Laboratory staff who measure small liquid samples with hand pipettes need a disposable pipette tip for charges of 1 to 200 µL. It keeps the sample off the pipette and is thrown away after one use, so nothing passes to the next sample. It is a cheap, mass-used product: cost per piece matters greatly, but a leaking tip is worthless.

The user presses the pipette into a racked tip, draws and delivers, touches the point on the vessel's wall, then ejects the tip. Some users push far harder than they need to. The liquid must be visible. Loose tips are also sold in bags and must not jam in each other.

| Need | Target or limit |
|---|---|
| Yearly volume | 100 million |
| Pipette cone | 4.75 mm across at its end, widening 0.07 mm per mm; enters 7 mm |
| Other makes' shafts | Should also hold on tapers of 2.5 to 5° a side |
| Push to seat at 7 mm | 30 N or less |
| Push to eject from 7 mm | 20 N or less |
| Ejector sleeve | Starts 0.5 to 2 mm above the tip, travels 4 mm; needs a flat landing 0.5 mm wide, between 6 and 8 mm across |
| Rack | Hole 5.8 mm; room 38 mm below the deck, 20 mm above |
| Hard push in the rack | 50 N without lasting damage |
| Neighbours | Pitch 9 mm, gap at least 0.5 mm |
| Full charge | Stays 5 mm or more below the pipette |
| Overall length | 45 mm or more |
| Width 20 mm above the point | 4 mm or less |
| Side touch at the point | 0.2 N without loosening |
| Mass | 0.35 g or less |
| Environment | Use at 4 to 40 °C; steam at 121 °C for 20 minutes; water, ethanol, bleach |
| Accuracy | ISO 8655 with a matched pipette |

The designer's answer:

### What the tip has to do at each end

The wide end must seal on a cone, yet go on with 30 N and come off with 20 N. It must also pass the user's push into the rack. The narrow end must meter 1 µL and let go of the drop. Between them lies room for 200 µL. At this volume and price I want one piece, with no separate seal.

Depths below are measured from the mouth.

### Dividing up the length

The rack allows 38 mm below the deck and 20 mm above, so the tip can be at most 58 mm long. The brief asks for at least 45 mm. I take 51.1 mm, with the rack shoulder 16.6 mm from the mouth. That hangs 34.5 mm below the deck and leaves about 3.5 mm spare both above and below.

The liquid cone runs from 5.2 mm outside at the shoulder to 1.5 mm just above the point. At 20 mm from the point it is 3.6 mm across. With the same collar and end diameters, a 45 mm tip would be about 4.1 mm there, over the limit.

The bore narrows from 4.2 to 0.7 mm over 33.5 mm, which holds π/12 × 33.5 × (4.2² + 4.2 × 0.7 + 0.7²) = 185 µL. The other 15 µL rises 1.1 mm into the collar. The surface then stays 8.5 mm below the pipette.

### Sealing on a line

| Seal | Push to seat | Result |
|---|---|---|
| Plain taper, 0.05 mm of press from 3 to 7 mm deep | About 47 N | Over 30 N. Easing the press to 0.02 mm cures that, but a size error of 0.02 mm then opens the seal |
| One low ring, 0.05 mm of press | About 19 N | Chosen |

The ring sits 6 mm deep, is 0.6 mm wide and stands 0.025 mm high, for a bore of 4.77 mm. The seated cone measures 4.82 mm there. The stretch is 0.05/4.77 = 1.05%, and I want to stay under about 1.2% so that the plastic springs back.

The wall behind the ring is 0.5 mm thick at a mean radius of 2.66 mm, and the ring stretches a band about √(2 × 2.66 × 0.5) = 1.6 mm long. With a modulus of 1400 MPa, the grip is 2π × 1400 × 0.025/2.66 × 0.5 × 1.63 = 67 N. At a friction of 0.25 and a slope of 0.035:

- on: 67 × (0.25 + 0.035) = 19 N
- off: 67 × (0.25 − 0.035) = 14 N

Both sums leave out the ribs described below, which stiffen the wall and raise the push.

From 3 to 10 mm deep the bore follows the pipette's own taper. It meets the seated cone without press and keeps the tip from rocking.

Above that, the bore opens at 4.5° a side, from 5.03 mm at 3 mm deep to 5.38 mm at 0.8 mm. This gives steeper shafts somewhere to bear, and keeps the stiff rim about 0.08 mm a side clear of the standard cone. A funnel and a shallow recess guide in a cone that arrives off centre.

### Standing in the rack without a stiff collar

The cone has 0.3 mm of play a side in the 5.8 mm hole. To stay on the deck when pushed fully across, the support must reach a radius of 2.9 + 0.3 = 3.2 mm, so it must be more than 6.4 mm across. I make it 7.2 mm, to bear a hard push as well.

| Support | Why it wins or loses |
|---|---|
| Solid collar, 7.3 falling to 7.2 mm | The wall behind the seal becomes 1.2 mm, the push to seat rises to about 69 N, and the mass to about 0.48 g |
| Thin collar with a full flange at the shoulder | The flange is an undercut in a cavity drawn along the axis; a split cavity would put a seam on the outside |
| Thin collar with six ribs | Chosen: the wall stays thin and the mould draws straight |

The ribs are 0.6 mm wide at the rim and 0.5 mm at the shoulder. On the hole's edge, with the tip centred, their ends bear on 6 × 0.5 × (3.6 − 2.9) = 2.1 mm², so 19 N gives 9 MPa and a hard push of 50 N gives 24 MPa. Denting begins near 29 MPa. Ends only 6.5 mm across would bear on 1.04 mm², and 50 N would dent them at 48 MPa. Thicker ribs would carry more still, but the mould's draw makes each rib at least as wide behind the seal. There it is already 0.57 mm against a wall of 0.5 mm, well past the usual 0.6 or so of the wall, and more would deepen the sink marks in the sealing line.

The rib ends also keep loose tips apart. The recess in the mouth is 6.1 mm across, so a tip that falls into another lands on the rim with a 0.55 mm ledge. Its cone still clears the bore by 0.08 mm a side.

### The rim

The rim is 7.4 mm across and 1.2 mm long. Its flat top is 0.65 mm wide and takes the ejector. If the sleeve starts 2 mm away it has 2 mm of travel left, and the ring lets go after 0.05/0.07 = 0.7 mm.

### The point

The orifice is 0.4 mm across. Surface tension at its edge can hold 4 × 0.072/0.0004 = 720 Pa, against about 350 Pa for a full column of water. A bevel 1 mm long brings the end face down to 0.9 mm across, so little liquid can cling. The bore has no ledge below the collar to hold liquid back.

### Material and mould

| Piece | Count | Material | Process |
|---|---|---|---|
| Tip | 1 | Clear medical polypropylene | Injection moulding |

Polystyrene softens below 121 °C. Polycarbonate is stiff enough to raise the push to seat above 30 N with this shape. Polypropylene bears the steam and the listed liquids, and is cheap.

Only moulding gives the ring, ribs and orifice in one step at this volume. With 32 cavities and a 5.5 s cycle, a tool makes about 21,000 tips an hour, or 100 million in some 4,800 hours.

The process shapes the part as follows:

- **Parting and draft:** the mould parts at the rim's top face, and everything outside narrows towards the point. The rim has 1° of draft. The ribs' flanks and outer edges have only about 0.2°.
- **Filling:** melt enters the rim from two opposite sides, between ribs, to load the long core pin evenly. The wall is 0.25 mm at the end face, which fills last and is vented.
- **Core pin:** the last 0.3 mm of the orifice is parallel, so that the nose of the mould can centre the pin.
- **Release:** a groove 0.05 mm deep, 8.1 mm from the mouth, holds the tip on the pin as the mould opens. It lies below the seated cone's end and doesn't cross the seal. Stripping stretches the bore by up to about 1.7% for a moment.

### After the mould

There are no bought parts and nothing to assemble. Tips are stripped, checked by camera and leak test, then bagged or racked, and sterilised if sold sterile.

### Check against the brief

The model doesn't yet have the changes called for below: a step in the bore, clearance at the seat and better support on the rack's deck.

| Target | Verdict |
|---|---|
| 100 million a year | To be tested on the tool; about 4,800 hours at the assumed cycle |
| Low cost | Not costed; one piece, one material |
| Standard cone, 7 mm deep | Met by size; leak test to follow |
| Shafts of 2.5 to 5° | To be tested; a 5° shaft with low friction is the weakest case |
| Seat with 30 N or less | Not shown: 19 N at nominal size, but a bore 0.02 mm small makes the seat press too, about 38 N in all. The seat needs clearance and the bore a size limit, worked out with the ribs, before a mould is ordered; to be tested at 4 °C, where the plastic is stiffer |
| Eject with 20 N or less | Not shown: 14 N at nominal size, about 29 N with that small bore; needs the same changes; to be tested at 4 °C |
| Ejector landing and travel | Met: 0.65 mm wide, 6.1 to 7.4 mm across; 2 mm left, 0.7 mm needed |
| Rack | Met: 34.5 mm below, 16.6 mm above |
| 50 N in the rack | Missed: the push stretches the sealing ring 1.6%, past my 1.2%, until a step stops the cone's end (see the trade-offs). The rib ends hold at room temperature only with the tip centred: 50/2.1 = 24 MPa, and denting begins near 29 MPa. With the tip fully across, one rib bears on 0.5 × (3.6 − 3.2) = 0.2 mm², and a sixth of the push dents it at 42 MPa, so the tip needs less play in the hole or more ribs. Warm polypropylene dents sooner, so the 50 N push must also be tried at 40 °C |
| Gap to neighbours | Met: 1.6 mm when centred, 1.0 mm when two tips take up their play towards each other |
| Full charge below the pipette | Met: 8.5 mm |
| Overall length | Met: 51.1 mm |
| Width 20 mm above the point | Met: 3.6 mm |
| Side touch of 0.2 N | To be tested; about 9 N·mm at the ring |
| Mass | Met: about 326 mm³ at 0.9 g/cm³ is 0.29 g |
| Loose tips don't jam | Met by size when one drops straight into another; to be tested in the bag |
| Visible liquid | Met: clear material |
| Temperature and liquids | Suited by material; grip after steam to be tested |
| ISO 8655 accuracy | To be tested with the pipette |

Three trade-offs remain:

- **No hard stop:** half a millimetre past 7 mm the seat presses as well as the ring, and I estimate a push of about 56 N. Ejection then exceeds 20 N too, and the ring is stretched by 0.085/4.77 = 1.8%, past my 1.2%. A 50 N push goes about 0.4 mm too deep and still stretches it 1.6%, so before a mould is ordered the bore needs a step just past 7 mm that stops the cone's end. Its depth and height can't be settled until other makes' shafts have been measured: one of 2.5° a side that ends 4.6 mm across touches the ring only once its end is 7.9 mm deep, so the step could stop it before it seals. Those shafts must then be tried in it.
- **Sink behind the ribs:** this could open the seal, so the moulding must be well packed, and the ribs made thinner and more numerous if it still leaks.
- **Tall collar:** it stands higher than the common 8 to 11 mm, so the lids of other racks may not close.

design.py (build123d, millimetres) builds the pieces and their assembly, and ends with product, the parts list, where each made piece names the folder of its shop programs. Its other words: bodies: what moves as one, the first standing still; order: each copy with the way it comes from, and how far; yearly: how many are made in a year; spec: the ratings, loads, sizes and flows of such a product.

FILE: design.py
"""Disposable pipette tip, 1 to 200 µL, bevelled: one moulding in clear polypropylene."""
from math import atan, cos, degrees, pi, radians, sin, sqrt, tan

from build123d import *


# The mouth lies at z = 0 and the tip runs along +z. Each _Z is a depth from the mouth.
LENGTH = 51.1
RIM_D, RIM_Z = 7.4, 1.2
DRAFT = 1  # degrees, on the rim and in its recess
RIM_FOOT_R = RIM_D / 2 - RIM_Z * tan(radians(DRAFT))
COLLAR_D = 6.1  # the wall between the ribs, under the rim
SHOULDER_D, SHOULDER_Z = 5.2, 16.6  # passes the 5.8 rack hole (tip hole 200)
BEVEL_D, BEVEL_Z, END_D = 1.5, LENGTH - 1.0, 0.9
RIBS = 6  # evenly spaced
RIB_TOP_D, RIB_END_D = 7.3, 7.2  # the ends bear a 50 N push on the rack's deck
RIB_TOP_W, RIB_END_W, RIB_EDGE_R = 0.6, 0.5, 0.1  # slim fins, their ends as wide as the wall is thick
ROOT_R = 0.1  # where rim and ribs meet the collar's wall

RECESS_Z, FUNNEL_Z = 0.3, 0.8  # lead-in: a recess, then a funnel
RECESS_D = 6.1  # under the ribs' ends, so that a tip dropped into another lands on the rim and stays loose
ENTRY_ANGLE, ENTRY_Z = 4.5, 3  # degrees a side, depth: seats the steeper shafts of other makes
SEAT_D, SEAT_TAPER, SEAT_Z = 5.2, 0.07, 10  # tip 200: bore at the top face, narrowing a mm, depth
CONE_IN, CONE_PRESS = 7, 0.04  # tip cone 200: seated depth, press on the diameter
RING_Z, RING_W, RING_H = 6, 0.6, 0.025  # a ring seals and takes all the press; the seat only guides
GROOVE_Z, GROOVE_W = 8.1, 0.6  # keeps the moulding on the core pin
GROOVE_DEPTH = 0.05
THROAT_D = 4.2  # bore at the shoulder
BEVEL_BORE_D = 0.7  # bore where the bevel starts
ORIFICE_D, ORIFICE_Z = 0.4, LENGTH - 0.3  # ends in a parallel land

MODULUS, FRICTION = 1400, 0.25  # PP, dry on the pipette's cone
BAND_BORE = SEAT_D + CONE_PRESS - SEAT_TAPER * RING_Z  # the band of wall that the ring stretches
BAND_D = COLLAR_D - (COLLAR_D - SHOULDER_D) * (RING_Z - RIM_Z) / (SHOULDER_Z - RIM_Z)
BAND_R, BAND_WALL = (BAND_D + BAND_BORE) / 4, (BAND_D - BAND_BORE) / 2
BAND_LENGTH = sqrt(2 * BAND_R * BAND_WALL)
GRIP_N = 2 * pi * MODULUS * RING_H / BAND_R * BAND_WALL * BAND_LENGTH
ON_N, EJECT_N = round(GRIP_N * (FRICTION + SEAT_TAPER / 2)), round(GRIP_N * (FRICTION - SEAT_TAPER / 2))
CONE_TOUCH = round(CONE_IN - 2 * RING_H / SEAT_TAPER, 1)
HANG = round(LENGTH - SHOULDER_Z, 1)  # below the rack's deck
WEIGHT_N = 0.003
UPWARD = (Align.CENTER, Align.CENTER, Align.MIN)


def seat(z, out=0):
    """The point (radius, z) on the seat, which lies on the seated cone without press, or so far out from it."""
    return (SEAT_D + CONE_PRESS - SEAT_TAPER * z) / 2 + out, z


def make_bore():
    """The passage from mouth to orifice."""
    with BuildPart() as bore:
        with BuildSketch(Plane.XZ):
            with BuildLine():
                entry = (seat(ENTRY_Z)[0] + (ENTRY_Z - FUNNEL_Z) * tan(radians(ENTRY_ANGLE)), FUNNEL_Z)
                ring = ThreePointArc(seat(RING_Z - RING_W / 2), seat(RING_Z, -RING_H), seat(RING_Z + RING_W / 2))
                groove = ThreePointArc(seat(GROOVE_Z - GROOVE_W / 2), seat(GROOVE_Z, GROOVE_DEPTH),
                                       seat(GROOVE_Z + GROOVE_W / 2))
                Polyline((0, 0), (RECESS_D / 2, 0), (RECESS_D / 2 - RECESS_Z * tan(radians(DRAFT)), RECESS_Z),
                         entry, seat(ENTRY_Z), ring @ 0)
                Line(ring @ 1, groove @ 0)
                Polyline(groove @ 1, seat(SEAT_Z), (THROAT_D / 2, SHOULDER_Z), (BEVEL_BORE_D / 2, BEVEL_Z),
                         (ORIFICE_D / 2, ORIFICE_Z), (ORIFICE_D / 2, LENGTH), (0, LENGTH), (0, 0))
            make_face()
        revolve(axis=Axis.Z)
    return bore.part


def make_rib():
    """One rib, on +x, from the rim to the shoulder."""
    with BuildPart() as rib:
        for z, d, w in ((RIM_Z, RIB_TOP_D, RIB_TOP_W), (SHOULDER_Z, RIB_END_D, RIB_END_W)):
            with BuildSketch(Plane.XY.offset(z)) as section:
                Rectangle(d / 2, w, align=(Align.MIN, Align.CENTER))
                fillet(section.vertices().group_by(Axis.X)[-1], RIB_EDGE_R)
        loft(ruled=True)
    return rib.part


def make_blank():
    """The outside of the tip, without the bore."""
    rib = make_rib()
    with BuildPart() as blank:
        # collar and ribs
        with Locations((0, 0, RIM_Z)):
            Cone(COLLAR_D / 2, SHOULDER_D / 2, SHOULDER_Z - RIM_Z, align=UPWARD)
        with PolarLocations(0, RIBS):
            add(rib)
        fillet(blank.faces().filter_by(GeomType.CONE).edges().filter_by(lambda e: e.length > COLLAR_D), ROOT_R)
        # rim, blended into the collar
        with BuildSketch(Plane.XZ) as rim:
            root = (COLLAR_D / 2 - ROOT_R / 4, RIM_Z)
            Polygon((0, 0), (RIM_D / 2, 0), (RIM_FOOT_R, RIM_Z), root, (root[0], RIM_Z + 2 * ROOT_R),
                    (0, RIM_Z + 2 * ROOT_R), align=None)
            fillet(rim.vertices().sort_by_distance(root)[0], ROOT_R)
        revolve(axis=Axis.Z)
        # liquid cone and bevel
        with BuildSketch(Plane.XZ):
            Polygon((0, SHOULDER_Z), (SHOULDER_D / 2, SHOULDER_Z), (BEVEL_D / 2, BEVEL_Z), (END_D / 2, LENGTH),
                    (0, LENGTH), align=None)
        revolve(axis=Axis.Z)
    return blank.part


def make_tip():
    with BuildPart() as tip:
        add(make_blank())
        add(make_bore(), mode=Mode.SUBTRACT)
    return tip.part


ROLL = 180 / RIBS
RIB_FOOT_R = ((RIB_END_D / 2 - RIB_EDGE_R) * cos(radians(ROLL)) + (RIB_END_W / 2 - RIB_EDGE_R) * sin(radians(ROLL))
              + RIB_EDGE_R)
LEAN = degrees(atan((RIB_FOOT_R - BEVEL_D / 2) / (BEVEL_Z - SHOULDER_Z)))
LYING = Location((0, 0, RIB_FOOT_R * cos(radians(LEAN)) + SHOULDER_Z * sin(radians(LEAN))), (0, 90 + LEAN, ROLL))


def lying(x, y, z):
    return [round(v, 2) for v in (LYING * Pos(x, y, z)).position]


BY_RIM = {"grip": "Tip-1", "at": lying(0, RIM_D / 2, RIM_Z / 2)}

if __name__ == "__main__":
    tip = make_tip()
    assembly = Compound(children=[
        LYING * tip,  # Tip-1
    ])

product = {
    "name": "Disposable pipette tip, 1 to 200 µL",
    "yearly": 100_000_000,
    "pieces": {"Tip": {"folder": "tip", "material": "PP medical", "finish": "clear"}},
    "bodies": {"tip": ["Tip-1"]},
    "order": [{"put": ["Tip-1"]}],
    "spec": {
        "size": [LENGTH, RIM_D, round(LYING.position.Z + RIM_D / 2, 1)],
        "grams": 0.29,
        "mates": [["Tip-1", "tip 200"]],
        "wetted": ["Tip-1"],
        "meets": ["water", "ethanol", "bleach", "autoclave"],
        "range_c": [4, 121],
        # Liquid rises only to just above the shoulder, and air fills the rest of the passage
        "flows": [{"of": "water", "bar": 0.004, "in": lying(0, 0, ORIFICE_Z), "out": lying(0, 0, RIM_Z), "bore": ORIFICE_D}],
        # Fingers hold the tip only to load the rack; after that the hand holds the pipette, whose ejector
        # pushes on the rim's top face
        "acts": [
            {"act": "load into rack", "mate": "tip hole 200", "from": HANG, "to": 0, **BY_RIM, "by": ["weight"],
             "curve": [[HANG, -WEIGHT_N], [0, -WEIGHT_N]], "source": "worked"},
            {"act": "tip on", "mate": "tip cone 200", "from": 0, "to": CONE_IN, **BY_RIM, "by": ["taper"],
             "curve": [[0, 0], [CONE_TOUCH, 0], [CONE_IN, ON_N]], "source": "worked"},
            {"act": "lift", "mate": "tip hole 200", "from": 0, "to": HANG, **BY_RIM, "by": ["weight"],
             "curve": [[0, WEIGHT_N], [HANG, WEIGHT_N]], "source": "worked"},
            {"act": "touch off", "mate": "tube 1.5", "from": 0, "to": 8, **BY_RIM, "by": ["drag on the tube's wall"],
             "curve": [[0, 0.06], [8, 0.06]], "source": "worked"},
            {"act": "tip eject", "mate": "tip cone 200", "from": CONE_IN, "to": 0, **BY_RIM, "by": ["taper"],
             "curve": [[CONE_IN, EJECT_N], [CONE_TOUCH, 0], [0, 0]], "source": "worked"},
        ],
    },
}
